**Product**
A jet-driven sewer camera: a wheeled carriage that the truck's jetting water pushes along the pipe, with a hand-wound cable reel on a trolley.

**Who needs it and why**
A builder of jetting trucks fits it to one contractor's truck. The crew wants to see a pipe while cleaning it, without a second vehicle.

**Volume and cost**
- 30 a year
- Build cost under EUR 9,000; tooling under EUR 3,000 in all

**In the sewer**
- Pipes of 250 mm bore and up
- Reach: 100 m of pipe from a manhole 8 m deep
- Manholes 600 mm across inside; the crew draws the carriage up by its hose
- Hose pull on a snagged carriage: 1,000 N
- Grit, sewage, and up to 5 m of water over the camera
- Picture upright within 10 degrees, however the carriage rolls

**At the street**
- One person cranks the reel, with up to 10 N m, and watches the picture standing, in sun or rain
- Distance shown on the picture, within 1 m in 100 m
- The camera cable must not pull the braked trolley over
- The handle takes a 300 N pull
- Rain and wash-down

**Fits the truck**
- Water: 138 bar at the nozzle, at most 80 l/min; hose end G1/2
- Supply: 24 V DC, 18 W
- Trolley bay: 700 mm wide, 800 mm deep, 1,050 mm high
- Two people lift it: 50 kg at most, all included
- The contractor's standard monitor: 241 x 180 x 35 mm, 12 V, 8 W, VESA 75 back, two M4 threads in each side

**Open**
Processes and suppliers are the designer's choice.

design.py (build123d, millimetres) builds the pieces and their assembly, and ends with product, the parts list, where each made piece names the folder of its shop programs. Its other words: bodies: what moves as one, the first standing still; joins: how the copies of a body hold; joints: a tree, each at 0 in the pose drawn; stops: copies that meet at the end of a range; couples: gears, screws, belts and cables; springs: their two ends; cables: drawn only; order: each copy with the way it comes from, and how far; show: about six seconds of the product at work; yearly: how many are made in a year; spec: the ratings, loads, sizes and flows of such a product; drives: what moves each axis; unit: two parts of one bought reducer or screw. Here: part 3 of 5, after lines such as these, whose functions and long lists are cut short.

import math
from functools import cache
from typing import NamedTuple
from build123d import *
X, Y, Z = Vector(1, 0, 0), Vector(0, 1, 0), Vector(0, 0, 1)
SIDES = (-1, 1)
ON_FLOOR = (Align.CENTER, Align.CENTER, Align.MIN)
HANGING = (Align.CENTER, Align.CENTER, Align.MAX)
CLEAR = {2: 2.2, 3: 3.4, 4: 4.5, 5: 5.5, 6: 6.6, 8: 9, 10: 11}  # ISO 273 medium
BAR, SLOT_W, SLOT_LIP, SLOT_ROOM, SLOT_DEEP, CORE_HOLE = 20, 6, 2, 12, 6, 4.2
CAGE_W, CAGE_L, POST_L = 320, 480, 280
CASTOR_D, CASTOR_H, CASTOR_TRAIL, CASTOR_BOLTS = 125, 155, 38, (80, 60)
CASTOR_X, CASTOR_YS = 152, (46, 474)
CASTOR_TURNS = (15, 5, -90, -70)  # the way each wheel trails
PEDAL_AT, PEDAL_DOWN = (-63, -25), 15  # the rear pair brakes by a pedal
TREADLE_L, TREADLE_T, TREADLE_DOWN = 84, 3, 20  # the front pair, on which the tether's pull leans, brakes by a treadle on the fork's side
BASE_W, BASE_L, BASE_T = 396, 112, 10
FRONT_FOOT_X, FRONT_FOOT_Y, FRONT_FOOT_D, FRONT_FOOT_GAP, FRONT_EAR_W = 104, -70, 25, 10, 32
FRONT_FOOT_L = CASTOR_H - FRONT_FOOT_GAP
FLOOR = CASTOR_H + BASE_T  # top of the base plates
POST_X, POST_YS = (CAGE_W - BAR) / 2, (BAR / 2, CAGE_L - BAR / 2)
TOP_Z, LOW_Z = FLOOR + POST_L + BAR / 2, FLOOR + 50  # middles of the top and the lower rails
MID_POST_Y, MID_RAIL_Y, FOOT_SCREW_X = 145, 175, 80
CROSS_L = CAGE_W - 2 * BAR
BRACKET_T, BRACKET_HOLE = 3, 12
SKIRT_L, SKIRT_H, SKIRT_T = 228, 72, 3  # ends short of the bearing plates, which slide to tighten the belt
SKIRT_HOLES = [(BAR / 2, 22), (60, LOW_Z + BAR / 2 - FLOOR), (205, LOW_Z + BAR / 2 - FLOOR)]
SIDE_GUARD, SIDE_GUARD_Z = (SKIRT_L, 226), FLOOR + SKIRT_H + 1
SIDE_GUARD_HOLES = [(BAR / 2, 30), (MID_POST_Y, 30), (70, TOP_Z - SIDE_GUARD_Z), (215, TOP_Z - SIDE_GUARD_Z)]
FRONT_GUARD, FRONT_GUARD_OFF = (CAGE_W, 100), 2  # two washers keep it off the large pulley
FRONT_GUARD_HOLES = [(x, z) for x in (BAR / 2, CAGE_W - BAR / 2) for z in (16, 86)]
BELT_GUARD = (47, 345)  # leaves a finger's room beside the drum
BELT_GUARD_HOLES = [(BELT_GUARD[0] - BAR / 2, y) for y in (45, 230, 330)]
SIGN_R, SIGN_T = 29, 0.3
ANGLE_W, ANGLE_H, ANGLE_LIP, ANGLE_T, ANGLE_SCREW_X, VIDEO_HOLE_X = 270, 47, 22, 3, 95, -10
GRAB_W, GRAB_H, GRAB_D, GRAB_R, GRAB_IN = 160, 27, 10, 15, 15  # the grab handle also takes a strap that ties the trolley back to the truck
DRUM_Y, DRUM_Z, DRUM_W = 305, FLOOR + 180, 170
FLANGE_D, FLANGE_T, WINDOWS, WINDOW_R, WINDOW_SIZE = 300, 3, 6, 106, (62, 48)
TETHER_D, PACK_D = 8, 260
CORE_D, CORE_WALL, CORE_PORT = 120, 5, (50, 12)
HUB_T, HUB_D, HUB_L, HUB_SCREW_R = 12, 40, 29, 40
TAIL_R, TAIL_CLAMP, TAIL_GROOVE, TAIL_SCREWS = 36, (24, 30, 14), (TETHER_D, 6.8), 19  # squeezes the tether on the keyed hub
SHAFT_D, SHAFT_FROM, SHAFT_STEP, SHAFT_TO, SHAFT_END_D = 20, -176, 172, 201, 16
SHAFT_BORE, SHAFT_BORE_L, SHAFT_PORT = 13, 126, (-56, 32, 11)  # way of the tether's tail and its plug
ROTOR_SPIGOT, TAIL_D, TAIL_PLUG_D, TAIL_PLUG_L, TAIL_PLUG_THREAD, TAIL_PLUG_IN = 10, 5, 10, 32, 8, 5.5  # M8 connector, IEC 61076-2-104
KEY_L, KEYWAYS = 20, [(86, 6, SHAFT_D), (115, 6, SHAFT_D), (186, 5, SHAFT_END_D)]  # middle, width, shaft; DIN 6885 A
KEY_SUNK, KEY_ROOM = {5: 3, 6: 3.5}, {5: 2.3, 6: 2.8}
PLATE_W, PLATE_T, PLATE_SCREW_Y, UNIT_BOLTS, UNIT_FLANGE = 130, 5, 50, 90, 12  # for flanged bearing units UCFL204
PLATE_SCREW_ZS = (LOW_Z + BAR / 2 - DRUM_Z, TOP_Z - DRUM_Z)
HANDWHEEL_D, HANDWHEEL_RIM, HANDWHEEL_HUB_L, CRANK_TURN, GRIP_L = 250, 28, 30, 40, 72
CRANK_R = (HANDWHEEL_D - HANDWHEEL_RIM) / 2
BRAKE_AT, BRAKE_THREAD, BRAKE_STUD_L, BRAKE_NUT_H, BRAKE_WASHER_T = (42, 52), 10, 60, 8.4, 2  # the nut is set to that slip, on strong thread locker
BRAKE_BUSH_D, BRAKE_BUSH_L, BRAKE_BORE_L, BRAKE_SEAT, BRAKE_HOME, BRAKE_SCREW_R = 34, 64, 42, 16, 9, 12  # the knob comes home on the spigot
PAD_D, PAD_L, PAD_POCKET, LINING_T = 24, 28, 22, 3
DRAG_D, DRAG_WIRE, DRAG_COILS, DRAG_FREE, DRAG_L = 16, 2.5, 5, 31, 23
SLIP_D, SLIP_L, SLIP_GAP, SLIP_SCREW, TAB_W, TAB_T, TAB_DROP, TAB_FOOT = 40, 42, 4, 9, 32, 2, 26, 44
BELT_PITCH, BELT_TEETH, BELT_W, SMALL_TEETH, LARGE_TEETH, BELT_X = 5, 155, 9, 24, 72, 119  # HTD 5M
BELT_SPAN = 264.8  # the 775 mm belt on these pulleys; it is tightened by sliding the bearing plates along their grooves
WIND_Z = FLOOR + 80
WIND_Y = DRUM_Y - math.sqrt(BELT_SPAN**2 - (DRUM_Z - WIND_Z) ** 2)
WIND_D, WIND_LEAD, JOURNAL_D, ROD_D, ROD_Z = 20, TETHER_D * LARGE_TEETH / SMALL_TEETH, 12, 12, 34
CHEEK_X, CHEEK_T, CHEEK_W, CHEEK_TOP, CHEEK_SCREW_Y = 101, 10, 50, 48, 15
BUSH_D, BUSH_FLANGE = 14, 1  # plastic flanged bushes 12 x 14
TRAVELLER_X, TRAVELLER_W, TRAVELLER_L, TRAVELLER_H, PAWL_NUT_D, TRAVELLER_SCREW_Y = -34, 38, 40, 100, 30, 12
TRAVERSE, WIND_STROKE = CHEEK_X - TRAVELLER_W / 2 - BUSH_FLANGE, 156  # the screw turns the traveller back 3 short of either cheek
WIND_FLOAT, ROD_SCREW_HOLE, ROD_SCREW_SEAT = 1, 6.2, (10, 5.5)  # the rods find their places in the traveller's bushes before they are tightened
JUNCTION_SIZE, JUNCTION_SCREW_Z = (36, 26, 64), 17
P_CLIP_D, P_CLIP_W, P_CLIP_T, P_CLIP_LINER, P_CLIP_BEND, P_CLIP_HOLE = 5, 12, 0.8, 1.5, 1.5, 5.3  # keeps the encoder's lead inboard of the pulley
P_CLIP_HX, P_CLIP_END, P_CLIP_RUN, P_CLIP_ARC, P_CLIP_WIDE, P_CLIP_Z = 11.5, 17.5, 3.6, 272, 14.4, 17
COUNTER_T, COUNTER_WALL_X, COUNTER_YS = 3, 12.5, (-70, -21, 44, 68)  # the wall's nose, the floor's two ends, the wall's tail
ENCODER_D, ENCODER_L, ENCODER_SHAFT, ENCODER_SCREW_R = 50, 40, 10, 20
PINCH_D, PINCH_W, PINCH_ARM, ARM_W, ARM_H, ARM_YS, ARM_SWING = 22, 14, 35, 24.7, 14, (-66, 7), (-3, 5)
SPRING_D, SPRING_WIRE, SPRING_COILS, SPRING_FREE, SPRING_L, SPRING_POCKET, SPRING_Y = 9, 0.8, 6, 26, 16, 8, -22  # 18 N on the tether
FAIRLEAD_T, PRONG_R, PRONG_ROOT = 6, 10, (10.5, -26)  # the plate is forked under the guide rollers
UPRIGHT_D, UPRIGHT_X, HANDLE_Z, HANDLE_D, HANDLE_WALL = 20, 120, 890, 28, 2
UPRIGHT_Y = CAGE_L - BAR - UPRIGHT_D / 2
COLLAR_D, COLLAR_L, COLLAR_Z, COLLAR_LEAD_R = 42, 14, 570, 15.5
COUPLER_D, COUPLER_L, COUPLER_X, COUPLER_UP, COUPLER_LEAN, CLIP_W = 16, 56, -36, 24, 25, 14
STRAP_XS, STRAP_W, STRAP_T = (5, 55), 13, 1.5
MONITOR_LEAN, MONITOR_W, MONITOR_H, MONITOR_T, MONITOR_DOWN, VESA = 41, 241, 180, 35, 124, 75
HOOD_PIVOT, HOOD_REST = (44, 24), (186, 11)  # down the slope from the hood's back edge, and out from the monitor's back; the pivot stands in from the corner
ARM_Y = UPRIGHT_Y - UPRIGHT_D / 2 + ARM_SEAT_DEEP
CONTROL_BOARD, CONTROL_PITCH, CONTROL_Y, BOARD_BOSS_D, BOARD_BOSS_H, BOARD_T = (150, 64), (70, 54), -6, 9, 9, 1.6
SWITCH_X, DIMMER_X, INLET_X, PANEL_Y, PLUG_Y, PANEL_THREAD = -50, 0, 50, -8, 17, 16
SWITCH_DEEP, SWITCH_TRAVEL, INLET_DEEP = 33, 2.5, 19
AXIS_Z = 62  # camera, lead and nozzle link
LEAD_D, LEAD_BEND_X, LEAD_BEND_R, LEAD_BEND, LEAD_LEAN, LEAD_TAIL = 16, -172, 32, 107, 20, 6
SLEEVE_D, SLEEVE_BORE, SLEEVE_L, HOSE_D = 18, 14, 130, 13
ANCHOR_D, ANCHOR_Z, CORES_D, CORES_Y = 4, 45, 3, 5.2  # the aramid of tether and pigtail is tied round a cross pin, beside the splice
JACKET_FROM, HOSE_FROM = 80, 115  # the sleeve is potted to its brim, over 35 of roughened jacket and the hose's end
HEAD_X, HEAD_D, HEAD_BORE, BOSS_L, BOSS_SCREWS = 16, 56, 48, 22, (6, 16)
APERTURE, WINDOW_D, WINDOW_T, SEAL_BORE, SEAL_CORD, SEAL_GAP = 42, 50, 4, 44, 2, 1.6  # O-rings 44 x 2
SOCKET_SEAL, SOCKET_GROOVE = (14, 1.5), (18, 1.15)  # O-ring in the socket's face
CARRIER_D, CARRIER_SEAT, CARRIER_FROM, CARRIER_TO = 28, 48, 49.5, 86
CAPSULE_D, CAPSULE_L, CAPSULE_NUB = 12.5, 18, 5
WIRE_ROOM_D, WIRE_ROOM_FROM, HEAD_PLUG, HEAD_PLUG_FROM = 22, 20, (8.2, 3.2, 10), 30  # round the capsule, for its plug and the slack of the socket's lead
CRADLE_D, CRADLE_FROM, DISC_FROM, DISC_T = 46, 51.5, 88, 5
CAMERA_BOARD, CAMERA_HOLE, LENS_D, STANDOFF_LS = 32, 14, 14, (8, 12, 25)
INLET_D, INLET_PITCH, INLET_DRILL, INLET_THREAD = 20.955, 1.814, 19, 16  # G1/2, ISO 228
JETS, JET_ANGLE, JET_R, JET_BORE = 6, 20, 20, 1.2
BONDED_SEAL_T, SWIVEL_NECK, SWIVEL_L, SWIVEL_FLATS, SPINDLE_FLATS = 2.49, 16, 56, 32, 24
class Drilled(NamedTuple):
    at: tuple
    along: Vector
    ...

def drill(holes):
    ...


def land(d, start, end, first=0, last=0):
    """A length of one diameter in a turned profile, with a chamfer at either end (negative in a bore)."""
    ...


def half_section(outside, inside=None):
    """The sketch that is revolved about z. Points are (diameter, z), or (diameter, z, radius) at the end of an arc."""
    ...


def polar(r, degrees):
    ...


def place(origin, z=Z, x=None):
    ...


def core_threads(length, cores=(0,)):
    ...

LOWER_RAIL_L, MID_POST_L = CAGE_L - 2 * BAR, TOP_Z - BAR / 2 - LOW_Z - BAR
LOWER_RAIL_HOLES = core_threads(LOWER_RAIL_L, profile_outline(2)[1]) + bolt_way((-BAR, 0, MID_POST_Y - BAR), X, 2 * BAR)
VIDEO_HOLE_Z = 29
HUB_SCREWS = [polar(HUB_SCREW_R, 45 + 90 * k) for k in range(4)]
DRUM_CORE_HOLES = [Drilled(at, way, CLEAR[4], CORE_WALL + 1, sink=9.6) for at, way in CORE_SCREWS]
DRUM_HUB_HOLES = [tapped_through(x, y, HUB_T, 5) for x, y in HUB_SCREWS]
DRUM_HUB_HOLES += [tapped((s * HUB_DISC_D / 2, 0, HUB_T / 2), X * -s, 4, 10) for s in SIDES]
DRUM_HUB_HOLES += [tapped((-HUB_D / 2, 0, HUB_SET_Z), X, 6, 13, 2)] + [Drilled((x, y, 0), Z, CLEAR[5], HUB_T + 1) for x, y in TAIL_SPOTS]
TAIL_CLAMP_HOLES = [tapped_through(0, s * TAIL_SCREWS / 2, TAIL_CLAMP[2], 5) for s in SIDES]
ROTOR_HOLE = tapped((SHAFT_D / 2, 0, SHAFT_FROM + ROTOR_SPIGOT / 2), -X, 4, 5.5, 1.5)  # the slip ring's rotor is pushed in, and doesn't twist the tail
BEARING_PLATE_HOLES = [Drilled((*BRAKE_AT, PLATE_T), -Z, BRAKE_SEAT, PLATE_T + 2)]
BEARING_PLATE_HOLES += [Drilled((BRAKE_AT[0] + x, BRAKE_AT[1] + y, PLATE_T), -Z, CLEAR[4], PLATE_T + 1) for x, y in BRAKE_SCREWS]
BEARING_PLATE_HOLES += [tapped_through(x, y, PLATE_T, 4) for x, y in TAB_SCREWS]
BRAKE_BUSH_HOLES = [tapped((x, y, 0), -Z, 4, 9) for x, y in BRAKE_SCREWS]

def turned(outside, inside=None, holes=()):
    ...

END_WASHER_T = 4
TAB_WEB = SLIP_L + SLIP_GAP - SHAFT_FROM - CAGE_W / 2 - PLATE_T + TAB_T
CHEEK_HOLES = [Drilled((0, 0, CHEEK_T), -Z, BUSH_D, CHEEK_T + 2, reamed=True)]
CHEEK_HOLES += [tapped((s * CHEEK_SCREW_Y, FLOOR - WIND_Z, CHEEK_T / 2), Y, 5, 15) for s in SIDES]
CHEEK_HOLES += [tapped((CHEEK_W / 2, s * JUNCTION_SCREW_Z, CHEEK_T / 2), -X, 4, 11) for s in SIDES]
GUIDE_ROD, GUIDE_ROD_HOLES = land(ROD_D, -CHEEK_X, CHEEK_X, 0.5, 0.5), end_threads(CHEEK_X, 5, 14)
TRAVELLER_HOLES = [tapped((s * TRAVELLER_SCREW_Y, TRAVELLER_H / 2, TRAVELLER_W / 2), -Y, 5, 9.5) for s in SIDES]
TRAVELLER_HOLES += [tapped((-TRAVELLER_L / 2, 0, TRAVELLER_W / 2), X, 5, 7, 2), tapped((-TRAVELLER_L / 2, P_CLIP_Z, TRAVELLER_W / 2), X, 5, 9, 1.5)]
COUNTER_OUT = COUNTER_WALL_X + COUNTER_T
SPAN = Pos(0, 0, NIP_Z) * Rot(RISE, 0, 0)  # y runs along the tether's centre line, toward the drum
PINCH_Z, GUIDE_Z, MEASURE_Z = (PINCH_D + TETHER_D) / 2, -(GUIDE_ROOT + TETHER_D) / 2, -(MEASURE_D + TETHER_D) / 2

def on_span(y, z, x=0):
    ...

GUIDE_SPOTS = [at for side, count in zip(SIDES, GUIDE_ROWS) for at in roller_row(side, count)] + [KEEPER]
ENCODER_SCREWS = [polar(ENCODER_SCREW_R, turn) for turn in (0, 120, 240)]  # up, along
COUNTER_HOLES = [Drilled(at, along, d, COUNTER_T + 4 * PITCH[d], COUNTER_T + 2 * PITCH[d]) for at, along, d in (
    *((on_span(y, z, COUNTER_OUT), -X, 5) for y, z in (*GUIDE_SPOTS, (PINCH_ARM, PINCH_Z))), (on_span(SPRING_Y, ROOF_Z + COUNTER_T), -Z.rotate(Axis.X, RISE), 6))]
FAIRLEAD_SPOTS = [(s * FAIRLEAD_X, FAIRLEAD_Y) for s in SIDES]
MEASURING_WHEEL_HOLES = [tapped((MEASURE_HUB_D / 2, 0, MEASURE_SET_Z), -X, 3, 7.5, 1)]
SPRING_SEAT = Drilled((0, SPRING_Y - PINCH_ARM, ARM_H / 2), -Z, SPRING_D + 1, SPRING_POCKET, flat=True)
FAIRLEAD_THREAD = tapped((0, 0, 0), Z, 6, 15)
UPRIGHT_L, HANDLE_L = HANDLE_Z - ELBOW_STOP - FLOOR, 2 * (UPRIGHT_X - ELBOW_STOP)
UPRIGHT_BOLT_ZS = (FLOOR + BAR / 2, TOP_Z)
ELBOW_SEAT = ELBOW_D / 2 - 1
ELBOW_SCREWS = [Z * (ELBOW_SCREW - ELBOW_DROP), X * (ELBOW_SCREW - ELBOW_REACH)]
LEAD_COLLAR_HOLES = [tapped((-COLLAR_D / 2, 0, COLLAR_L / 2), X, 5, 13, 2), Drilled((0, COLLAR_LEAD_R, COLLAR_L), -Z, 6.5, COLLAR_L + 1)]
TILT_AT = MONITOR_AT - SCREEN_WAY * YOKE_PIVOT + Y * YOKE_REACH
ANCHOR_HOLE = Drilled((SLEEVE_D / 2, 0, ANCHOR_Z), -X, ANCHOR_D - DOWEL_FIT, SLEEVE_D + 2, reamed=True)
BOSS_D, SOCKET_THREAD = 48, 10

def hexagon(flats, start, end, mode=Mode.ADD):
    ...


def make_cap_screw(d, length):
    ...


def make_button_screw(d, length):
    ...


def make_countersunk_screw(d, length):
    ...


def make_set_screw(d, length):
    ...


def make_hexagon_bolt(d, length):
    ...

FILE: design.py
@cache
def make_grommet():
    return turned(land(12, -2, 0, 1) + land(10, 0, ANGLE_T) + land(14, ANGLE_T, ANGLE_T + 2, 0, 0.8), land(6, -2, ANGLE_T + 2))


@cache
def make_warning_sign():
    with BuildPart() as sign:
        with BuildSketch() as triangle:
            Polygon(*(polar(SIGN_R, 90 + 120 * k) for k in range(3)), align=None)
            fillet(triangle.vertices(), 3)
        extrude(amount=SIGN_T)
    return sign.part


# ---------------------------------------------------------------- bought units of the trolley
CASTOR_AXLE = Vector(-CASTOR_TRAIL, 0, CASTOR_D / 2 - CASTOR_H)


@cache
def make_castor_plate():
    with BuildPart() as plate:
        with BuildSketch():
            RectangleRounded(100, 85, 7.5)
            with GridLocations(*CASTOR_BOLTS, 2, 2):
                Circle(CLEAR[8] / 2, mode=Mode.SUBTRACT)
        extrude(amount=-3)
        revolve(half_section([(12, -20), (18, -17.2), (12, -17.2), (12, -8), (59, -8), (46, -3)]))  # upper race and king pin
    return plate.part


@cache
def make_castor_fork(braked=False):
    with BuildPart() as fork:
        with BuildSketch(Plane.YZ):
            with Locations((0, -14)):
                RectangleRounded(50, 200, 7.5, align=(Align.CENTER, Align.MAX))
            with Locations((0, -17)):
                RectangleRounded(44, 200, 4.5, align=(Align.CENTER, Align.MAX), mode=Mode.SUBTRACT)
        extrude(amount=CASTOR_D, both=True)
        with BuildSketch(Plane.XZ) as side:
            cheek = [(-33, PEDAL_AT[1] + 4), (PEDAL_AT[0] - 6, PEDAL_AT[1] + 4)] if braked else []
            Polygon((32, -14), (-32, -14), *cheek, (-CASTOR_TRAIL - 15, CASTOR_AXLE.Z - 14), (-CASTOR_TRAIL + 8, CASTOR_AXLE.Z - 14), (32, -26), align=None)
            fillet(side.vertices().group_by(Axis.Y)[0], 10)
        extrude(amount=CASTOR_D, both=True, mode=Mode.INTERSECT)
        revolve(half_section([(64, -14), (59, -8.2)]))  # lower race
        Cylinder(6.1, 60, mode=Mode.SUBTRACT)
        room = 0 if braked else TREADLE_T + 0.2
        with Locations(place(CASTOR_AXLE - Y * room / 2, Y)):
            Cylinder(5, 66 + room)
        for s, out in zip(SIDES, (25 + room, 25)):
            with BuildSketch(Plane(CASTOR_AXLE + Y * s * out, z_dir=Y * s)):
                RegularPolygon(8, 6, major_radius=False)
            extrude(amount=6.5)
        if braked:
            with Locations((-32, 0, -14)):  # the crown is open over the pedal
                Box(CASTOR_D, 44, 18, align=(Align.MAX, Align.CENTER, Align.CENTER), mode=Mode.SUBTRACT)
            with Locations(place((PEDAL_AT[0], 0, PEDAL_AT[1]), Y)):
                Cylinder(2.5, 52)
    return fork.part


@cache
def make_castor_pedal():
    """Its origin is the rivet."""
    with BuildPart() as pedal:
        with BuildSketch():
            Polygon((0, 4), (-23, -0.7), (-61, -11.2), (-60, -13.8), (-22, -3.3), (0, -4), align=None)
            Circle(4)
            Circle(2.6, mode=Mode.SUBTRACT)
        extrude(amount=21.6, both=True)
    return pedal.part


@cache
def make_castor_treadle():
    """Its origin is the axle; trodden down, its cam presses the fork's leg on the wheel."""
    half = TREADLE_L / 2
    with BuildPart() as treadle:
        with BuildSketch():
            Polygon((-half, 16), (-half, 6), (-10, -11), (10, -11), (half, 6), (half, 16), align=None)
            Circle(5.1, mode=Mode.SUBTRACT)
        extrude(amount=TREADLE_T)
        with Locations(*((s * (half - 12), 16, 0) for s in SIDES)):
            Box(24, TREADLE_T, 16, align=(Align.CENTER, Align.MAX, Align.MIN))
    return treadle.part


@cache
def make_castor_centre():
    side = [(22, -21.8), (22, -10), (72, -8), (80, -17), (90, -17), (90, -14), (86, -14)]
    return turned(side + [(d, -z) for d, z in side[::-1]], land(10.2, -21.8, 21.8))


@cache
def make_castor_tyre():
    return turned([(92, -18.5), (CASTOR_D - 20, -18.5), (CASTOR_D, -8.5, 10), (CASTOR_D, 8.5), (CASTOR_D - 20, 18.5, 10), (92, 18.5)],
                  land(90, -17, -14) + land(86, -14, 14) + land(90, 14, 17))


@cache
def make_bearing_housing():
    with BuildPart() as housing:
        with BuildSketch() as flange:
            Polygon((-68, 0), (0, -34), (68, 0), (0, 34), align=None)
            fillet(flange.vertices().filter_by(lambda v: abs(v.X) > 1), 10)
            Circle(30)
            with GridLocations(UNIT_BOLTS, 0, 2, 1):
                Circle(6, mode=Mode.SUBTRACT)
        extrude(amount=UNIT_FLANGE)
        revolve(half_section([(56, UNIT_FLANGE), (55, 25.5)]))
        revolve(half_section(land(47, 0, 6.5) + land(28.3, 6.5, 23.5) + land(47, 23.5, 25.5)), mode=Mode.SUBTRACT)
    return housing.part


COLLAR_GRUBS = [Drilled((*polar(14.1, turn), 29.2), -Vector(*polar(1, turn)), 6, 5, flat=True) for turn in (-30, -150)]


@cache
def make_bearing_collar():
    """The unit's inner ring, whose grub screws bear on the shaft."""
    return turned(land(28.2, 2.3, 33.3, 0.6, 0.6), land(SHAFT_D, 2.3, 33.3), COLLAR_GRUBS)


RIM_Z = HANDWHEEL_HUB_L - 2


@cache
def make_handwheel():
    with BuildPart() as wheel:
        revolve(half_section(land(44, 0, HANDWHEEL_HUB_L, 1, 2)))
        with Locations((0, 0, RIM_Z)):
            Torus((HANDWHEEL_D - HANDWHEEL_RIM) / 2, HANDWHEEL_RIM / 2)
        with BuildSketch(Plane.XY.offset(RIM_Z - 12)):  # two spokes
            Polygon((-CRANK_R, -13), (0, -20), (CRANK_R, -13), (CRANK_R, 13), (0, 20), (-CRANK_R, 13), align=None)
        extrude(amount=12)
        with Locations((CRANK_R, 0, RIM_Z)):  # boss and spindle of the grip
            Cylinder(11, 16, align=ON_FLOOR)
        with Locations((CRANK_R, 0, RIM_Z + 16)):
            Cylinder(5, GRIP_L - 8, align=ON_FLOOR)
        with Locations((CRANK_R, 0, RIM_Z + 8 + GRIP_L)):
            Cylinder(7, 4, align=ON_FLOOR)
        Hole(SHAFT_END_D / 2)
        Box(SHAFT_END_D / 2 + KEY_ROOM[5], 5, HANDWHEEL_HUB_L, align=(Align.MIN, Align.CENTER, Align.MIN), mode=Mode.SUBTRACT)
    return wheel.part


@cache
def make_crank_grip():
    return turned([(17, 0), (24, GRIP_L - 22, 700), (23, GRIP_L - 5, 200), (16, GRIP_L, 6)], land(10.15, 0, GRIP_L - 8.5) + land(14.5, GRIP_L - 8.5, GRIP_L))


@cache
def make_tether_line():
    turns = DRUM_W // TETHER_D
    start, d = -turns * TETHER_D / 2, PACK_D - 4.5
    return turned([(d, start), *((d, start + (k + 1) * TETHER_D, TETHER_D * 0.58) for k in range(turns))], land(CORE_D, start, -start))


def pitch_radius(teeth):
    return teeth * BELT_PITCH / (2 * math.pi)


BELT_LAND, BELT_BACK, PULLEY_FACE, PULLEY_HUB = 0.57, 1.17, 14, 8
BELT_SLANT = math.asin((pitch_radius(SMALL_TEETH) - pitch_radius(LARGE_TEETH)) / BELT_SPAN)
BELT_TURN = math.degrees(math.atan2(WIND_Z - DRUM_Z, WIND_Y - DRUM_Y))  # from the drum to the wind screw
FIRST_TOOTH = (math.radians(90 - CRANK_TURN + BELT_TURN) - BELT_SLANT) * pitch_radius(SMALL_TEETH) % BELT_PITCH
WIND_TURN = BELT_TURN + 90 - math.degrees(BELT_SLANT + (FIRST_TOOTH - BELT_SPAN * math.cos(BELT_SLANT)) / pitch_radius(LARGE_TEETH))


def on_belt(s, out):
    """The point s along the pitch line, clockwise from the top of the small pulley, and out from it."""
    r1, r2, a, run = pitch_radius(SMALL_TEETH), pitch_radius(LARGE_TEETH), BELT_SLANT, BELT_SPAN * math.cos(BELT_SLANT)
    if s < run:
        return (r1 + out) * math.sin(a) + s * math.cos(a), (r1 + out) * math.cos(a) - s * math.sin(a)
    if (s := s - run) < r2 * (math.pi - 2 * a):
        return BELT_SPAN + (r2 + out) * math.sin(a + s / r2), (r2 + out) * math.cos(a + s / r2)
    if (s := s - r2 * (math.pi - 2 * a)) < run:
        return BELT_SPAN + (r2 + out) * math.sin(a) - s * math.cos(a), -(r2 + out) * math.cos(a) - s * math.sin(a)
    t = a - math.pi / 2 - (s - run) / r1
    return (r1 + out) * math.cos(t), (r1 + out) * math.sin(t)


@cache
def make_belt():
    tooth = [(-1.6, 0), (-0.8, 1.8), (0.8, 1.8), (1.6, 0)]
    inside = [on_belt((FIRST_TOOTH + k * BELT_PITCH + u) % (BELT_TEETH * BELT_PITCH), -BELT_LAND - deep) for k in range(BELT_TEETH) for u, deep in tooth]
    (x1, y1), (x2, y2) = on_belt(0, BELT_BACK), on_belt(BELT_SPAN * math.cos(BELT_SLANT), BELT_BACK)
    with BuildLine() as back:
        Line((x1, y1), (x2, y2))
        ThreePointArc((x2, y2), (BELT_SPAN + pitch_radius(LARGE_TEETH) + BELT_BACK, 0), (x2, -y2))
        Line((x2, -y2), (x1, -y1))
        ThreePointArc((x1, -y1), (-pitch_radius(SMALL_TEETH) - BELT_BACK, 0), (x1, y1))
    with BuildPart() as belt:
        extrude(Face(back.wire(), [Wire.make_polygon(inside)]), BELT_W / 2, both=True)
    return belt.part


@cache
def make_pulley(teeth):
    """z = 0 is the middle of the teeth, and the hub lies toward +z: keyed on the drum shaft, or with a set screw on the wind screw's flat."""
    r, half = pitch_radius(teeth) - BELT_LAND, PULLEY_FACE / 2
    groove = [(-1.7, 0), (-1, 2.1), (1, 2.1), (1.7, 0)]
    with BuildPart() as pulley:
        with BuildSketch():
            Polygon(*(polar(r - deep, 360 / teeth * k + math.degrees(u / r)) for k in range(teeth) for u, deep in groove), align=None)
        extrude(amount=half - 1.5, both=True)
        for s in SIDES:
            with Locations((0, 0, s * (half - 0.75))):
                Cylinder(r + 3, 1.5)
        with Locations((0, 0, half)):
            Cylinder(16, PULLEY_HUB, align=ON_FLOOR)
        if teeth == SMALL_TEETH:
            Hole(SHAFT_D / 2)
            Box(SHAFT_D / 2 + KEY_ROOM[6], 6, 40, align=(Align.MIN, Align.CENTER, Align.CENTER), mode=Mode.SUBTRACT)
        else:
            Hole(JOURNAL_D / 2)
        drill([Drilled((0, 16, half + PULLEY_HUB / 2), -Y, 5, 12, flat=True)])
    return pulley.part


WIND_HALF, WIND_END, WIND_FLAT = CHEEK_X - BUSH_FLANGE - WIND_FLOAT / 2, BELT_X + PULLEY_FACE / 2 + PULLEY_HUB, 5


@cache
def make_wind_screw():
    """A right and a left hand groove cross, and lead the nut's pawl to and fro."""
    halves = round(2 * WIND_STROKE / WIND_LEAD)
    with BuildPart() as screw:
        revolve(half_section(land(JOURNAL_D, -CHEEK_X - CHEEK_T, -WIND_HALF, 0.5) + land(WIND_D, -WIND_HALF, WIND_HALF, 0.5, 0.5) + land(JOURNAL_D, WIND_HALF, WIND_END, 0, 0.5)))
        with Locations((0, WIND_FLAT, BELT_X)):
            Box(JOURNAL_D, 3, 20, align=(Align.CENTER, Align.MIN, Align.MIN), mode=Mode.SUBTRACT)
        lean = math.degrees(math.atan(WIND_LEAD / 2 / WIND_D))
        for hand in SIDES:  # each half turn is drawn flat
            with BuildPart(mode=Mode.PRIVATE) as groove:
                with Locations(Rot(0, hand * lean, 0)):
                    Cylinder(WIND_D, 2.6)
                Cylinder(WIND_D / 2 - 2.5, WIND_LEAD * 2, mode=Mode.SUBTRACT)
            with Locations(*((0, 0, ((k + 0.5) * WIND_LEAD - WIND_STROKE) / 2) for k in range(halves))):
                add(groove.part, mode=Mode.SUBTRACT)
    return screw.part


@cache
def make_encoder():
    with BuildPart() as encoder:
        revolve(half_section(land(ENCODER_D, 0, ENCODER_L, 0.5, 2)))
        drill([Drilled((0, 0, 0), Z, ENCODER_SHAFT + 0.06, 20, flat=True), Drilled((0, 0, 14), Z, 16, 6, flat=True)])
        drill([Drilled((x, y, 0), Z, 3, 7, flat=True) for x, y in ENCODER_SCREWS])
    return encoder.part


@cache
def make_encoder_shaft():
    with BuildPart() as shaft:
        revolve(half_section(land(ENCODER_SHAFT - 0.02, -22, 14.2, 0.5) + land(15.8, 14.2, 19.8)))
        with Locations((ENCODER_SHAFT / 2 - 1, 0, -2)):
            Box(2, ENCODER_SHAFT, 25, align=(Align.MIN, Align.CENTER, Align.MAX), mode=Mode.SUBTRACT)
    return shaft.part


@cache
def make_junction_box():
    with BuildPart() as box:
        Box(*JUNCTION_SIZE, align=(Align.CENTER, Align.MAX, Align.CENTER))
        fillet(box.edges(), 3)
        for s in SIDES:
            at = (0, -JUNCTION_SIZE[1], s * JUNCTION_SCREW_Z)
            drill([Drilled(at, Y, 8, 5, flat=True), Drilled(at, Y, CLEAR[4], JUNCTION_SIZE[1])])
    return box.part


@cache
def make_slip_ring():
    with BuildPart() as stator:
        revolve(half_section(land(SLIP_D, SLIP_GAP, SLIP_GAP + SLIP_L, 1, 1)))
        revolve(half_section(land(12.1, SLIP_GAP, 24) + land(18, 24, 30)), mode=Mode.SUBTRACT)
        drill([Drilled((s * SLIP_SCREW, 0, SLIP_GAP + SLIP_L), -Z, 4, 8, flat=True) for s in SIDES])
    return stator.part


@cache
def make_slip_ring_rotor():
    with BuildPart() as rotor:
        revolve(half_section(land(SHAFT_BORE - 0.1, -ROTOR_SPIGOT, 0, 0.5) + land(17, 0, SLIP_GAP - 0.5) + land(12, SLIP_GAP - 0.5, 24.2) + land(17.8, 24.2, 29.8)))
        drill([Drilled((0, 0, -ROTOR_SPIGOT), Z, TAIL_PLUG_THREAD, TAIL_PLUG_IN + 1, flat=True)])
    return rotor.part


@cache
def make_tail_plug():
    """z = 0 is the face of its coupling screw; the moulding tapers to the tail."""
    end = TAIL_PLUG_IN - TAIL_PLUG_L
    return turned([(TAIL_D + 1.5, end), *land(TAIL_PLUG_D - 1, end + 8, -7), *land(TAIL_PLUG_D, -7, 0, 0, 0.4), *land(TAIL_PLUG_THREAD, 0, TAIL_PLUG_IN, 0, 0.5)])


SCREEN = (197, 148)
MONITOR_SIDE_HOLES = [Drilled((s * MONITOR_W / 2, MONITOR_DOWN - down, out), X * -s, 4, 8, flat=True) for down, out in (HOOD_PIVOT, HOOD_REST) for s in SIDES]
MONITOR_BACK_HOLES = [Drilled((u * VESA / 2, v * VESA / 2, 0), Z, 4, 8, flat=True) for u in SIDES for v in SIDES]


@cache
def make_monitor():
    with BuildPart() as monitor:
        Box(MONITOR_W, MONITOR_H, MONITOR_T, align=ON_FLOOR)
        fillet(monitor.edges().filter_by(Axis.X), 3)
        with Locations((0, 6, MONITOR_T)):
            Box(*SCREEN, 3, align=HANGING, mode=Mode.SUBTRACT)
        with Locations(*((18 * k, 11 - MONITOR_H / 2, MONITOR_T) for k in range(-2, 3))):  # keys: record, zero, menu
            Cylinder(3.5, 1.5, align=ON_FLOOR)
        drill(MONITOR_SIDE_HOLES + MONITOR_BACK_HOLES)
    return monitor.part


@cache
def make_screen():
    with BuildPart() as screen:
        with Locations((0, 6, MONITOR_T - 3)):
            Box(SCREEN[0] - 2, SCREEN[1] - 2, 2, align=ON_FLOOR)
    return screen.part


@cache
def make_coupler():
    return turned([(9, 0), *land(COUPLER_D, 5, COUPLER_L - 5), (9, COUPLER_L)])


@cache
def make_main_switch():
    with BuildPart() as switch:
        revolve(half_section(land(14, 7 - SWITCH_DEEP, -15) + land(PANEL_THREAD, -15, 0) + land(18, 0, 2, 0, 0.8)))
        with GridLocations(4, 0, 3, 1):
            Box(0.5, 2.8, SWITCH_DEEP, align=HANGING)
        drill([Drilled((0, 0, 2), -Z, 12.2, 2.6 + SWITCH_TRAVEL, flat=True)])
    return switch.part


@cache
def make_switch_button():
    return turned(land(12, -0.5, 2.3, 0, 0.25))


@cache
def make_supply_socket():
    """M12 A-coded inlet, IEC 61076-2-101."""
    with BuildPart() as socket:
        revolve(half_section(land(8, -INLET_DEEP, -15) + land(PANEL_THREAD, -15, 0) + land(12, 0, 14, 0, 0.6)))
        hexagon(18, 0, 4)
        drill([Drilled((0, 0, 14), -Z, 8.3, 9, flat=True)])
        with PolarLocations(2.5, 4):
            Cylinder(0.5, 11, align=ON_FLOOR)
    return socket.part


@cache
def make_dimmer():
    return turned(land(16.5, -9, 0) + land(7, 0, 7), holes=[Drilled((0, 0, 7), -Z, 6.06, 12, flat=True), Drilled((0, 0, -2), -Z, 10, 3, flat=True)])


@cache
def make_dimmer_shaft():
    return turned(land(9.8, -4.8, -2.2) + land(6, -2.2, 20, 0, 0.5))


@cache
def make_dimmer_knob():
    return turned([(20, 8), (20, 10), (16, 11), (15, 24)], holes=[Drilled((0, 0, 8), Z, 6, 12, flat=True)])


# ---------------------------------------------------------------- bought units of the carriage
SOCKET_L, SOCKET_NOSE, LOCK_RING_L, LEAD_END_L = 44, 8, 14, 30
PLUG_X = HEAD_X - SOCKET_L - SOCKET_NOSE
LEAD_PLANE = Plane((LEAD_BEND_X, 0, AXIS_Z), x_dir=-X, z_dir=Y.rotate(Axis.X, -LEAD_LEAN))
LEAD_WAY = LEAD_PLANE.x_dir.rotate(Axis((0, 0, 0), LEAD_PLANE.z_dir), LEAD_BEND)
BEND_END = LEAD_PLANE.from_local_coords(Vector(*polar(LEAD_BEND_R, LEAD_BEND - 90)) + Y * LEAD_BEND_R)
SLEEVE_AT = BEND_END + LEAD_WAY * LEAD_TAIL
CORES_WAY = Vector(0, -CORES_Y, JACKET_FROM - LEAD_END_L).normalized()


@cache
def make_camera_socket():
    """Six pins and a key, moulded in rubber on a threaded stem."""
    with BuildPart() as socket:
        revolve(half_section(land(16, -SOCKET_L - SOCKET_NOSE, -SOCKET_L) + land(20, -SOCKET_L, 0, 1) + land(12, 0, SOCKET_THREAD, 0, 0.8)))
        hexagon(20, -5, 0)
        revolve(half_section(land(SOCKET_GROOVE[0], -SOCKET_GROOVE[1], 0), land(SOCKET_SEAL[0], -SOCKET_GROOVE[1], 0)), mode=Mode.SUBTRACT)
        drill([Drilled((0, 0, SOCKET_THREAD), -Z, 5, 8, flat=True)])
    return socket.part


@cache
def make_lock_ring():
    with BuildPart() as ring:
        revolve(half_section(land(22, -LOCK_RING_L, 0, 1, 1), land(LEAD_D, -LOCK_RING_L, 0)))
        with PolarLocations(12, 12):  # flutes for the fingers
            Cylinder(2, LOCK_RING_L, align=HANGING, mode=Mode.SUBTRACT)
    return ring.part


@cache
def make_potting():
    with BuildPart() as potting:
        revolve(half_section(land(SLEEVE_BORE - 0.05, LEAD_END_L, SLEEVE_L)))
        revolve(half_section(land(TETHER_D, JACKET_FROM, HOSE_FROM) + land(HOSE_D, HOSE_FROM, SLEEVE_L)), mode=Mode.SUBTRACT)
        drill([ANCHOR_HOLE._replace(d=ANCHOR_D + 0.05), Drilled(Z * JACKET_FROM + CORES_WAY, -CORES_WAY, CORES_D, JACKET_FROM)])
    return potting.part


@cache
def make_pigtail():
    with BuildPart() as lead:
        with BuildLine() as path:
            Line((PLUG_X, 0, AXIS_Z), LEAD_PLANE.origin)
            TangentArc(LEAD_PLANE.origin, BEND_END, tangent=-X)
            Line(BEND_END, SLEEVE_AT)
        with BuildSketch(Plane((PLUG_X, 0, AXIS_Z), z_dir=X)):
            Circle(LEAD_D / 2)
        sweep(path=path.wire())
        with Locations(place((PLUG_X - LOCK_RING_L + SOCKET_NOSE, 0, AXIS_Z), -X)):  # the plug's moulding
            Cone(10, LEAD_D / 2 + 0.4, 45, align=ON_FLOOR)
        with Locations(place(SLEEVE_AT, LEAD_WAY)):
            Cylinder(SLEEVE_BORE / 2 - 0.1, LEAD_END_L, align=ON_FLOOR)
    return lead.part


@cache
def make_capsule():
    return turned(land(CAPSULE_D, CARRIER_SEAT - CAPSULE_L, CARRIER_SEAT) + land(25, CARRIER_SEAT, CARRIER_FROM),
                  holes=[Drilled((0, 0, CARRIER_FROM), -Z, CAPSULE_NUB + 0.06, 14, flat=True)])


@cache
def make_capsule_rotor():
    return turned(land(CAPSULE_NUB, CARRIER_FROM - 13.8, CRADLE_FROM + 5))


@cache
def make_head_plug():
    with BuildPart() as plug:
        Box(*HEAD_PLUG, align=(Align.CENTER, Align.MIN, Align.MIN))
        chamfer(plug.edges().filter_by(Axis.Z).group_by(Axis.Y)[-1], 0.5)  # its key
    return plug.part


LENS_L = 32


@cache
def make_camera():
    with BuildPart() as camera:
        with BuildSketch():
            RectangleRounded(CAMERA_BOARD, CAMERA_BOARD, 2)
            with GridLocations(2 * CAMERA_HOLE, 2 * CAMERA_HOLE, 2, 2):
                Circle(CLEAR[2] / 2, mode=Mode.SUBTRACT)
        extrude(amount=BOARD_T)
        Box(17, 17, 8, align=ON_FLOOR)
        revolve(half_section(land(12, 8, 20) + land(LENS_D, 20, LENS_L + 3) + [(9, LENS_L + 2)]))
    return camera.part


@cache
def make_window():
    return turned(land(WINDOW_D, 0, WINDOW_T, 0.2, 0.2))


@cache
def make_jet():
    with BuildPart() as jet:
        revolve(half_section(land(6, -8, -0.5, 0.5), [(4, -8), (JET_BORE, -5), (JET_BORE, -0.5)]))
        hexagon(3, -3, 0, Mode.SUBTRACT)
    return jet.part


@cache
def make_swivel_spindle():
    """z = 0 bears on the bonded seal; the G1/2 stud points down."""
    with BuildPart() as spindle:
        revolve(half_section(land(INLET_D, -14, 0, 1) + land(28, 0, 4, 0.5) + land(18, 4, 28) + land(24, 28, 34)))
        hexagon(SPINDLE_FLATS, 4, SWIVEL_NECK)
        Hole(6)
    return spindle.part


@cache
def make_swivel_sleeve():
    with BuildPart() as sleeve:
        hexagon(SWIVEL_FLATS, SWIVEL_NECK + 0.3, SWIVEL_L)
        revolve(half_section(land(37, SWIVEL_NECK + 0.3, SWIVEL_L, 2.5, 2.5),
                             land(18.08, SWIVEL_NECK + 0.3, 27.9) + land(24.1, 27.9, 34.2) + land(12, 34.2, SWIVEL_L - INLET_THREAD)
                             + land(INLET_D, SWIVEL_L - INLET_THREAD, SWIVEL_L, 0, -1)), mode=Mode.INTERSECT)
    return sleeve.part


CAP, BUTTON, COUNTERSUNK, HEXAGON, GRUB = "ISO4762", "ISO7380", "ISO10642", "ISO4017", "ISO4026"
# Stainless A2-70. A screw that has no lock nut goes in with thread locker, and the jets with thread sealant.
SCREWS = {  # kind, thread, length
    "Post foot screw": (COUNTERSUNK, 5, 20), "Top rail screw": (CAP, 5, 25), "Lower rail screw": (CAP, 5, 25), "Mid post screw": (CAP, 5, 45),
    "Cross rail screw": (CAP, 5, 25), "Foot rail screw": (CAP, 5, 20), "Bracket screw": (BUTTON, 5, 8), "Skirt screw": (BUTTON, 5, 8),
    "Angle screw": (BUTTON, 5, 8), "Grab handle screw": (BUTTON, 5, 10), "Castor bolt": (HEXAGON, 8, 12),
    "Front foot screw": (HEXAGON, 8, 25), "Guard sheet screw": (BUTTON, 5, 8), "Front guard screw": (BUTTON, 5, 10),
    "Flange screw": (BUTTON, 5, 12), "Core screw": (COUNTERSUNK, 4, 12), "Hub set screw": (GRUB, 6, 10), "Small pulley screw": (GRUB, 5, 6), "Tail clamp screw": (CAP, 5, 30),
    "Rotor screw": (GRUB, 4, 4), "Brake bush screw": (BUTTON, 4, 12), "Lead clip screw": (BUTTON, 5, 10), "Guard post screw": (CAP, 5, 12),
    "Handwheel screw": (BUTTON, 6, 16), "Plate screw": (BUTTON, 5, 10), "Bearing bolt": (HEXAGON, 10, 30), "Tab foot screw": (BUTTON, 4, 6),
    "Slip ring screw": (BUTTON, 4, 8), "Bearing grub screw": (GRUB, 6, 5), "Large pulley screw": (GRUB, 5, 10), "Cheek screw": (COUNTERSUNK, 5, 20),
    "Guide rod screw": (CAP, 5, 16), "Junction box screw": (CAP, 4, 30), "Pawl nut screw": (GRUB, 5, 5), "Counter screw": (CAP, 5, 16),
    "Encoder screw": (BUTTON, 3, 8), "Spring screw": (BUTTON, 6, 10), "Measuring wheel screw": (GRUB, 3, 6), "Fairlead screw": (BUTTON, 6, 16),
    "Upright screw": (CAP, 5, 25), "Elbow screw": (BUTTON, 4, 40), "Collar screw": (GRUB, 5, 10),
    "Monitor arm screw": (CAP, 5, 30), "Yoke screw": (BUTTON, 4, 12), "Hood screw": (BUTTON, 4, 10), "Hood rest screw": (CAP, 4, 6),
    "Box screw": (CAP, 5, 12), "Board screw": (BUTTON, 3, 6), "Cover screw": (BUTTON, 3, 8),
    "Deck screw": (BUTTON, 4, 12), "Grip foot screw": (BUTTON, 4, 10), "Wing screw": (BUTTON, 4, 8), "Cross tie screw": (BUTTON, 5, 12),
    "Grip screw": (CAP, 4, 16), "Guard rod screw": (GRUB, 4, 4), "Head screw": (BUTTON, 4, 8), "Test port screw": (BUTTON, 5, 6),
    "Tube screw": (COUNTERSUNK, 3, 8), "Carrier screw": (GRUB, 3, 8), "Weight screw": (CAP, 3, 12), "Lamp board screw": (CAP, 2, 6),
}
SCREW_SHAPES = {CAP: make_cap_screw, BUTTON: make_button_screw, COUNTERSUNK: make_countersunk_screw, HEXAGON: make_hexagon_bolt, GRUB: make_set_screw}


def make_screw(kind, d, length):
    return SCREW_SHAPES[kind](d, length)


# ---------------------------------------------------------------- where the copies stand
def heads(frames, holes, up=0):
    """The screws of these holes; up is what lies between a hole's mouth and the head."""
    return [frame * place(Vector(hole.at) - hole.along * up, -hole.along) for frame in frames for hole in holes]


def raised(frames, z, spots=((0, 0),)):
    return [frame * Pos(x, y, z) for frame in frames for x, y in spots]


def threads_of(holes, d):
    return [hole for hole in holes if hole.thread and hole.d == d]


OVER, SUNK, IN_GROOVE = Rot(180, 0, 0), 0.1, BAR - SLOT_DEEP
AT = {}

# Cage
AT["Front base"], AT["Rear base"] = ([Pos(0, y, CASTOR_H)] for y in CASTOR_YS)
AT["Front foot"] = [Pos(s * FRONT_FOOT_X, FRONT_FOOT_Y, FRONT_FOOT_GAP) for s in SIDES]
AT["Front foot screw"] = raised(AT["Front foot"], FRONT_FOOT_L + BASE_T)
AT["Corner post"] = [place((s * POST_X, y, FLOOR), Z, Y * out) for s in SIDES for y, out in zip(POST_YS, SIDES)]
AT["Mid post"] = [Pos(s * POST_X, MID_POST_Y, LOW_Z + BAR) for s in SIDES]
AT["Lower rail"] = [place((s * POST_X, BAR, LOW_Z), Y, Z) for s in SIDES]
AT["Left top rail"], AT["Right top rail"] = ([place((s * POST_X, 0, TOP_Z), Y, Z)] for s in SIDES)
AT["Cross rail"] = [place((-CROSS_L / 2, y, TOP_Z), X, Z) for y in (POST_YS[0], MID_RAIL_Y, POST_YS[1])]

AT["Foot rail"] = [place((-CROSS_L / 2, y, FLOOR + BAR / 2), X, Z) for y in POST_YS]
AT["End cap"] = [place((s * POST_X, y, TOP_Z), Y * out, Z) for s in SIDES for y, out in zip((0, CAGE_L), SIDES)]
AT["Post foot screw"] = heads(AT["Corner post"], core_threads(POST_L)[:1], BASE_T - SUNK)
AT["Top rail screw"] = heads(AT["Corner post"], core_threads(POST_L)[1:], IN_GROOVE) + heads(AT["Mid post"], core_threads(MID_POST_L)[1:], IN_GROOVE)
AT["Lower rail screw"] = heads(AT["Lower rail"], threads_of(LOWER_RAIL_HOLES, 5), IN_GROOVE)
AT["Mid post screw"] = heads(AT["Mid post"], core_threads(MID_POST_L)[:1], BAR + IN_GROOVE)
AT["Cross rail screw"] = heads(AT["Cross rail"][1:2], core_threads(CROSS_L), IN_GROOVE)
AT["Foot rail screw"] = [Pos(s * FOOT_SCREW_X, y, FLOOR + IN_GROOVE) for y in POST_YS for s in SIDES]
AT["Corner bracket"] = [place((s * CROSS_L / 2, y, TOP_Z - BAR / 2), Y * -s, X * -s) for s in SIDES for y in POST_YS]
AT["Corner bracket"] += [place((s * POST_X, MID_POST_Y - BAR / 2, TOP_Z - BAR / 2), X, -Y) for s in SIDES]
AT["Bracket nut"] = [at * place(a * BRACKET_HOLE, b, a) for at in AT["Corner bracket"] for a, b in ((X, Y), (Y, X))]
AT["Bracket screw"] = raised(AT["Bracket nut"], BRACKET_T)
AT["Skirt"] = [place((x, 0, FLOOR), X, Y) for x in (-CAGE_W / 2 - SKIRT_T, CAGE_W / 2)]
AT["Skirt nut"] = [place((s * CAGE_W / 2, y, FLOOR + z), X * s, Z if y < BAR else Y) for s in SIDES for y, z in SKIRT_HOLES]
AT["Skirt screw"] = raised(AT["Skirt nut"], SKIRT_T)
AT["Side guard"] = [place((x, 0, SIDE_GUARD_Z), X, Y) for x in (-CAGE_W / 2 - SKIRT_T, CAGE_W / 2)]
AT["Front guard"] = [place((-CAGE_W / 2, -FRONT_GUARD_OFF, FLOOR), -Y, X)]
AT["Belt guard"] = [Pos(CAGE_W / 2 - BELT_GUARD[0], 0, TOP_Z + BAR / 2)]
AT["Guard sheet nut"] = [place((s * CAGE_W / 2, y, SIDE_GUARD_Z + z), X * s, Z if z < 2 * BAR else Y) for s in SIDES for y, z in SIDE_GUARD_HOLES]
AT["Guard sheet nut"] += [place((POST_X, y, TOP_Z + BAR / 2), Z, Y) for _, y in BELT_GUARD_HOLES]
AT["Guard sheet screw"] = raised(AT["Guard sheet nut"], SKIRT_T)
AT["Front guard nut"] = [place((x - CAGE_W / 2, 0, FLOOR + z), -Y, Z) for x, z in FRONT_GUARD_HOLES]
AT["Front guard washer"] = raised(AT["Front guard nut"], 0) + raised(AT["Front guard nut"], 1)
AT["Front guard screw"] = raised(AT["Front guard nut"], FRONT_GUARD_OFF + SKIRT_T)
AT["Warning sign"] = [place((0, -FRONT_GUARD_OFF - SKIRT_T, FLOOR + 45), -Y, X), place((CAGE_W / 2 + SKIRT_T, 75, SIDE_GUARD_Z + 110), X, Y)]
AT["Rear angle"] = [place((0, CAGE_L, TOP_Z - BAR / 2), Y, -X)]
AT["Angle nut"] = raised(AT["Rear angle"], 0, [(s * ANGLE_SCREW_X, BAR / 2) for s in SIDES])
AT["Angle screw"] = raised(AT["Angle nut"], ANGLE_T)
AT["Grommet"] = raised(AT["Rear angle"], 0, [(-VIDEO_HOLE_X, VIDEO_HOLE_Z)])
AT["Grab handle"] = [Pos(0, CAGE_L + ANGLE_T - GRAB_IN, TOP_Z - BAR / 2 + ANGLE_H)]
AT["Grab handle screw"] = [at * OVER for at in raised(AT["Grab handle"], -ANGLE_T, [(s * GRAB_W / 2, 0) for s in SIDES])]

# Castors
CASTORS = [Pos(s * CASTOR_X, y, CASTOR_H) for y in CASTOR_YS for s in SIDES]
CASTOR_KINDS = {"Castor": slice(2), "Braked castor": slice(2, 4)}
for kind, pair in CASTOR_KINDS.items():
    AT[f"{kind} plate"] = [at * Rot(0, 0, 90) for at in CASTORS[pair]]
    AT[f"{kind} fork"] = [at * Rot(0, 0, turn + 180) for at, turn in zip(CASTORS[pair], CASTOR_TURNS[pair])]
    AT[f"{kind} centre"] = AT[f"{kind} tyre"] = [at * place(CASTOR_AXLE, Y) for at in AT[f"{kind} fork"]]
AT["Braked castor pedal"] = [at * place((PEDAL_AT[0], 0, PEDAL_AT[1]), -Y, X) for at in AT["Braked castor fork"]]
AT["Castor treadle"] = [at * place(CASTOR_AXLE - Y * 25.1, -Y, X) for at in AT["Castor fork"]]
AT["Castor bolt"] = [at * OVER for at in raised(AT["Castor plate"] + AT["Braked castor plate"], -3, [(u * CASTOR_BOLTS[0] / 2, v * CASTOR_BOLTS[1] / 2) for u in SIDES for v in SIDES])]

# Drum
DRUM = place((0, DRUM_Y, DRUM_Z), X, Y.rotate(Axis.X, CRANK_TURN))
AT["Drum shaft"] = AT["Tether line"] = [DRUM]
AT["Drum core"] = [DRUM * Pos(0, 0, -DRUM_W / 2)]
AT["Drum hub"] = [DRUM * turn * Pos(0, 0, DRUM_W / 2 - HUB_T) for turn in (OVER, Pos())]
AT["Drum flange"] = [DRUM * Pos(0, 0, z) for z in (-DRUM_W / 2 - FLANGE_T, DRUM_W / 2)]
AT["Flange screw"] = heads(AT["Drum hub"], DRUM_HUB_HOLES[:len(HUB_SCREWS)], FLANGE_T)
AT["Core screw"] = heads(AT["Drum core"], DRUM_CORE_HOLES, -0.32)
AT["Tail clamp"] = raised(AT["Drum hub"][1:], -TAIL_CLAMP[2], [(0, -TAIL_R)])
AT["Tail clamp screw"] = heads(AT["Tail clamp"], TAIL_CLAMP_HOLES, HUB_T + FLANGE_T)
AT["Hub set screw"] = heads(AT["Drum hub"], threads_of(DRUM_HUB_HOLES, 6))
*AT["Drum key"], HANDWHEEL_KEY = (DRUM * place((d / 2 - KEY_SUNK[width], 0, z), X, Z) for z, width, d in KEYWAYS)
AT["Handwheel key"] = [HANDWHEEL_KEY]
AT["Small pulley"] = [DRUM * Pos(0, 0, BELT_X) * OVER]
AT["Small pulley screw"] = [AT["Small pulley"][0] * place((0, SHAFT_D / 2 + 6, (PULLEY_FACE + PULLEY_HUB) / 2), Y)]
AT["Handwheel"] = [DRUM * Pos(0, 0, SHAFT_STEP)]
AT["Crank grip"] = raised(AT["Handwheel"], RIM_Z + 16.2, [(CRANK_R, 0)])
AT["End washer"] = raised(AT["Handwheel"], HANDWHEEL_HUB_L)
AT["Handwheel screw"] = raised(AT["End washer"], END_WASHER_T)
AT["Bearing plate"] = [place((s * CAGE_W / 2, DRUM_Y, DRUM_Z), X * s, Y * s) for s in SIDES]
AT["Plate nut"] = raised(AT["Bearing plate"], 0, [(s * PLATE_SCREW_Y, z) for z in PLATE_SCREW_ZS for s in SIDES])
AT["Plate screw"] = raised(AT["Plate nut"], PLATE_T)
AT["Bearing housing"] = AT["Bearing collar"] = [at * OVER for at in AT["Bearing plate"]]
UNIT_SPOTS = [(s * UNIT_BOLTS / 2, 0) for s in SIDES]
AT["Bearing bolt"], AT["Bearing nut"] = raised(AT["Bearing plate"], PLATE_T, UNIT_SPOTS), raised(AT["Bearing housing"], UNIT_FLANGE, UNIT_SPOTS)
AT["Bearing grub screw"] = heads(AT["Bearing collar"], COLLAR_GRUBS, 0.9)
AT["Brake bush"] = raised(AT["Bearing plate"][:1], 0, [BRAKE_AT])
AT["Brake bush screw"] = heads(AT["Brake bush"], BRAKE_BUSH_HOLES, PLATE_T)
AT["Brake lining"] = raised(AT["Brake bush"], DRUM_W / 2 + FLANGE_T - CAGE_W / 2)
AT["Brake pad"] = raised(AT["Brake lining"], LINING_T)
AT["Brake spring"] = raised(AT["Brake pad"], PAD_L - PAD_POCKET)
AT["Brake washer"] = raised(AT["Brake spring"], DRAG_L)
AT["Brake pad nut"], AT["Brake knob"] = raised(AT["Brake washer"], BRAKE_WASHER_T), raised(AT["Brake bush"], BRAKE_HOME)
AT["Slip ring"] = [place((SHAFT_FROM, DRUM_Y, DRUM_Z), -X, -Y)]
AT["Slip ring rotor"] = [DRUM * Pos(0, 0, SHAFT_FROM) * OVER]
AT["Tail plug"] = raised(AT["Slip ring rotor"], -ROTOR_SPIGOT)
AT["Rotor screw"] = heads([DRUM], [ROTOR_HOLE], (SHAFT_BORE - 0.1 - SHAFT_D) / 2 + 4)
AT["Torque tab"] = [place((-CAGE_W / 2 - PLATE_T - TAB_WEB / 2, DRUM_Y, DRUM_Z - TAB_DROP), Z, -X)]
AT["Tab foot screw"] = heads(AT["Bearing plate"][:1], threads_of(BEARING_PLATE_HOLES, 4), TAB_T)
AT["Slip ring screw"] = raised(AT["Slip ring"], SLIP_GAP + SLIP_L + TAB_T, [(s * SLIP_SCREW, 0) for s in SIDES])

# Level wind and counter
WIND = place((0, WIND_Y, WIND_Z), X, Y.rotate(Axis.X, WIND_TURN))
AT["Belt"] = [place((BELT_X, DRUM_Y, DRUM_Z), X, Y.rotate(Axis.X, BELT_TURN))]
AT["Wind screw"], AT["Large pulley"] = [WIND], [WIND * Pos(0, 0, BELT_X)]
AT["Large pulley screw"] = [AT["Large pulley"][0] * place((0, WIND_FLAT + 10, (PULLEY_FACE + PULLEY_HUB) / 2), Y)]
AT["Wind cheek"] = [place((s * CHEEK_X, WIND_Y, WIND_Z), X * s, Y * s) for s in SIDES]
AT["Cheek bush"] = [at * OVER for at in AT["Wind cheek"]]
AT["Cheek screw"] = heads(AT["Wind cheek"], threads_of(CHEEK_HOLES, 5), BASE_T - SUNK)
AT["Guide rod"] = [place((0, WIND_Y, WIND_Z + s * ROD_Z), X) for s in SIDES]
AT["Guide rod screw"] = heads(AT["Guide rod"], GUIDE_ROD_HOLES, CHEEK_T - ROD_SCREW_SEAT[1])
AT["Junction box"] = [Pos(-CHEEK_X - CHEEK_T / 2, WIND_Y - CHEEK_W / 2, WIND_Z)]
AT["Junction box screw"] = heads(AT["Wind cheek"][:1], threads_of(CHEEK_HOLES, 4), JUNCTION_SIZE[1] - 5)
AT["Traveller"] = AT["Pawl nut"] = [place((TRAVELLER_X - TRAVELLER_W / 2, WIND_Y, WIND_Z), X, Y)]
AT["Traveller bush"] = [place((TRAVELLER_X + s * TRAVELLER_W / 2, WIND_Y, WIND_Z + v * ROD_Z), X * s) for s in SIDES for v in SIDES]
AT["Pawl nut screw"] = heads(AT["Traveller"], TRAVELLER_HOLES[2:3])
AT["Lead clip"] = AT["Lead clip liner"] = [place((TRAVELLER_X + P_CLIP_HX, WIND_Y - TRAVELLER_L / 2, WIND_Z + P_CLIP_Z), -Y, -X)]
AT["Lead clip washer"], AT["Lead clip screw"] = (raised(AT["Lead clip"], 2 * P_CLIP_T + 0.2 + up, [(P_CLIP_HX, 0)]) for up in (0, 1))
COUNTER = Pos(TRAVELLER_X, WIND_Y, WIND_Z + TRAVELLER_H / 2 + FAIRLEAD_T)
AT["Counter bracket"], AT["Fairlead plate"] = [COUNTER], raised([COUNTER], -FAIRLEAD_T)
AT["Counter screw"] = heads(AT["Traveller"], TRAVELLER_HOLES[:2], FAIRLEAD_T + COUNTER_T)
AT["Encoder"] = [COUNTER * place(on_span(0, MEASURE_Z, COUNTER_OUT), X, Z)]
AT["Encoder shaft"] = [AT["Encoder"][0] * Rot(0, 0, -90)]
AT["Encoder screw"] = [at * OVER for at in raised(AT["Encoder"], -COUNTER_T, ENCODER_SCREWS)]
AT["Measuring wheel"] = raised(AT["Encoder shaft"], -COUNTER_OUT)
AT["Measuring wheel screw"] = heads(AT["Measuring wheel"], MEASURING_WHEEL_HOLES, -1)
AT["Pinch arm"] = raised([COUNTER * SPAN], PINCH_Z, [(0, PINCH_ARM)])
AT["Pinch pivot"] = [AT["Pinch arm"][0] * place((COUNTER_WALL_X, 0, 0), -X)]
AT["Pinch pivot nut"] = [AT["Pinch arm"][0] * place((COUNTER_OUT, 0, 0), X)]
AT["Pinch roller"] = [COUNTER * SPAN * place((0, 0, PINCH_Z), X, Y)]
AT["Pinch pin"] = raised(AT["Pinch roller"], -12)
AT["Pinch spring"], AT["Spring screw"] = heads(AT["Pinch arm"], [SPRING_SEAT], -SPRING_POCKET), heads([COUNTER], COUNTER_HOLES[-1:])
AT["Guide roller"] = [COUNTER * place(on_span(y, z), -X, Z) for y, z in GUIDE_SPOTS]
AT["Guide pivot"], AT["Guide pivot nut"] = raised(AT["Guide roller"], -COUNTER_WALL_X), [at * OVER for at in raised(AT["Guide roller"], -COUNTER_OUT)]
AT["Fairlead post"] = raised([COUNTER], 0, FAIRLEAD_SPOTS)
AT["Fairlead roller"] = raised(AT["Fairlead post"], 0.3)
AT["Fairlead screw"] = heads(AT["Fairlead post"], [FAIRLEAD_THREAD], FAIRLEAD_T)

# Handle, monitor and hood
AT["Upright"] = [place((s * UPRIGHT_X, UPRIGHT_Y, FLOOR), Z, X * s) for s in SIDES]
AT["Upright nut"] = [place((s * UPRIGHT_X, UPRIGHT_Y + UPRIGHT_D / 2, z), -Y, X) for s in SIDES for z in UPRIGHT_BOLT_ZS]
AT["Upright screw"] = raised(AT["Upright nut"], UPRIGHT_D)
AT["Elbow"] = raised(AT["Upright"], HANDLE_Z - FLOOR)
AT["Elbow screw"], AT["Elbow nut"] = ([place((elbow * Pos(at)).position + Y * s * ELBOW_SEAT, Y * s) for at in ELBOW_SCREWS for elbow in AT["Elbow"]] for s in SIDES)
AT["Handle bar"] = [place((-HANDLE_L / 2, UPRIGHT_Y, HANDLE_Z), X, -Z)]
AT["Coupler clip"] = [place((COUPLER_X - CLIP_W / 2, UPRIGHT_Y, HANDLE_Z), X, Z.rotate(Axis.X, COUPLER_LEAN))]
AT["Coupler"] = raised(AT["Coupler clip"], (CLIP_W - COUPLER_L) / 2, [(COUPLER_UP, 0)])
AT["Handle strap"] = [place((x - STRAP_W / 2, UPRIGHT_Y, HANDLE_Z), X) for x in STRAP_XS]
AT["Lead collar"] = [place((-UPRIGHT_X, UPRIGHT_Y, COLLAR_Z), Z, Y)]
AT["Collar screw"] = heads(AT["Lead collar"], LEAD_COLLAR_HOLES[:1], -1)
AT["Monitor arm"] = [place((TILT_AT.X, ARM_Y, TILT_AT.Z), -Y, X)]
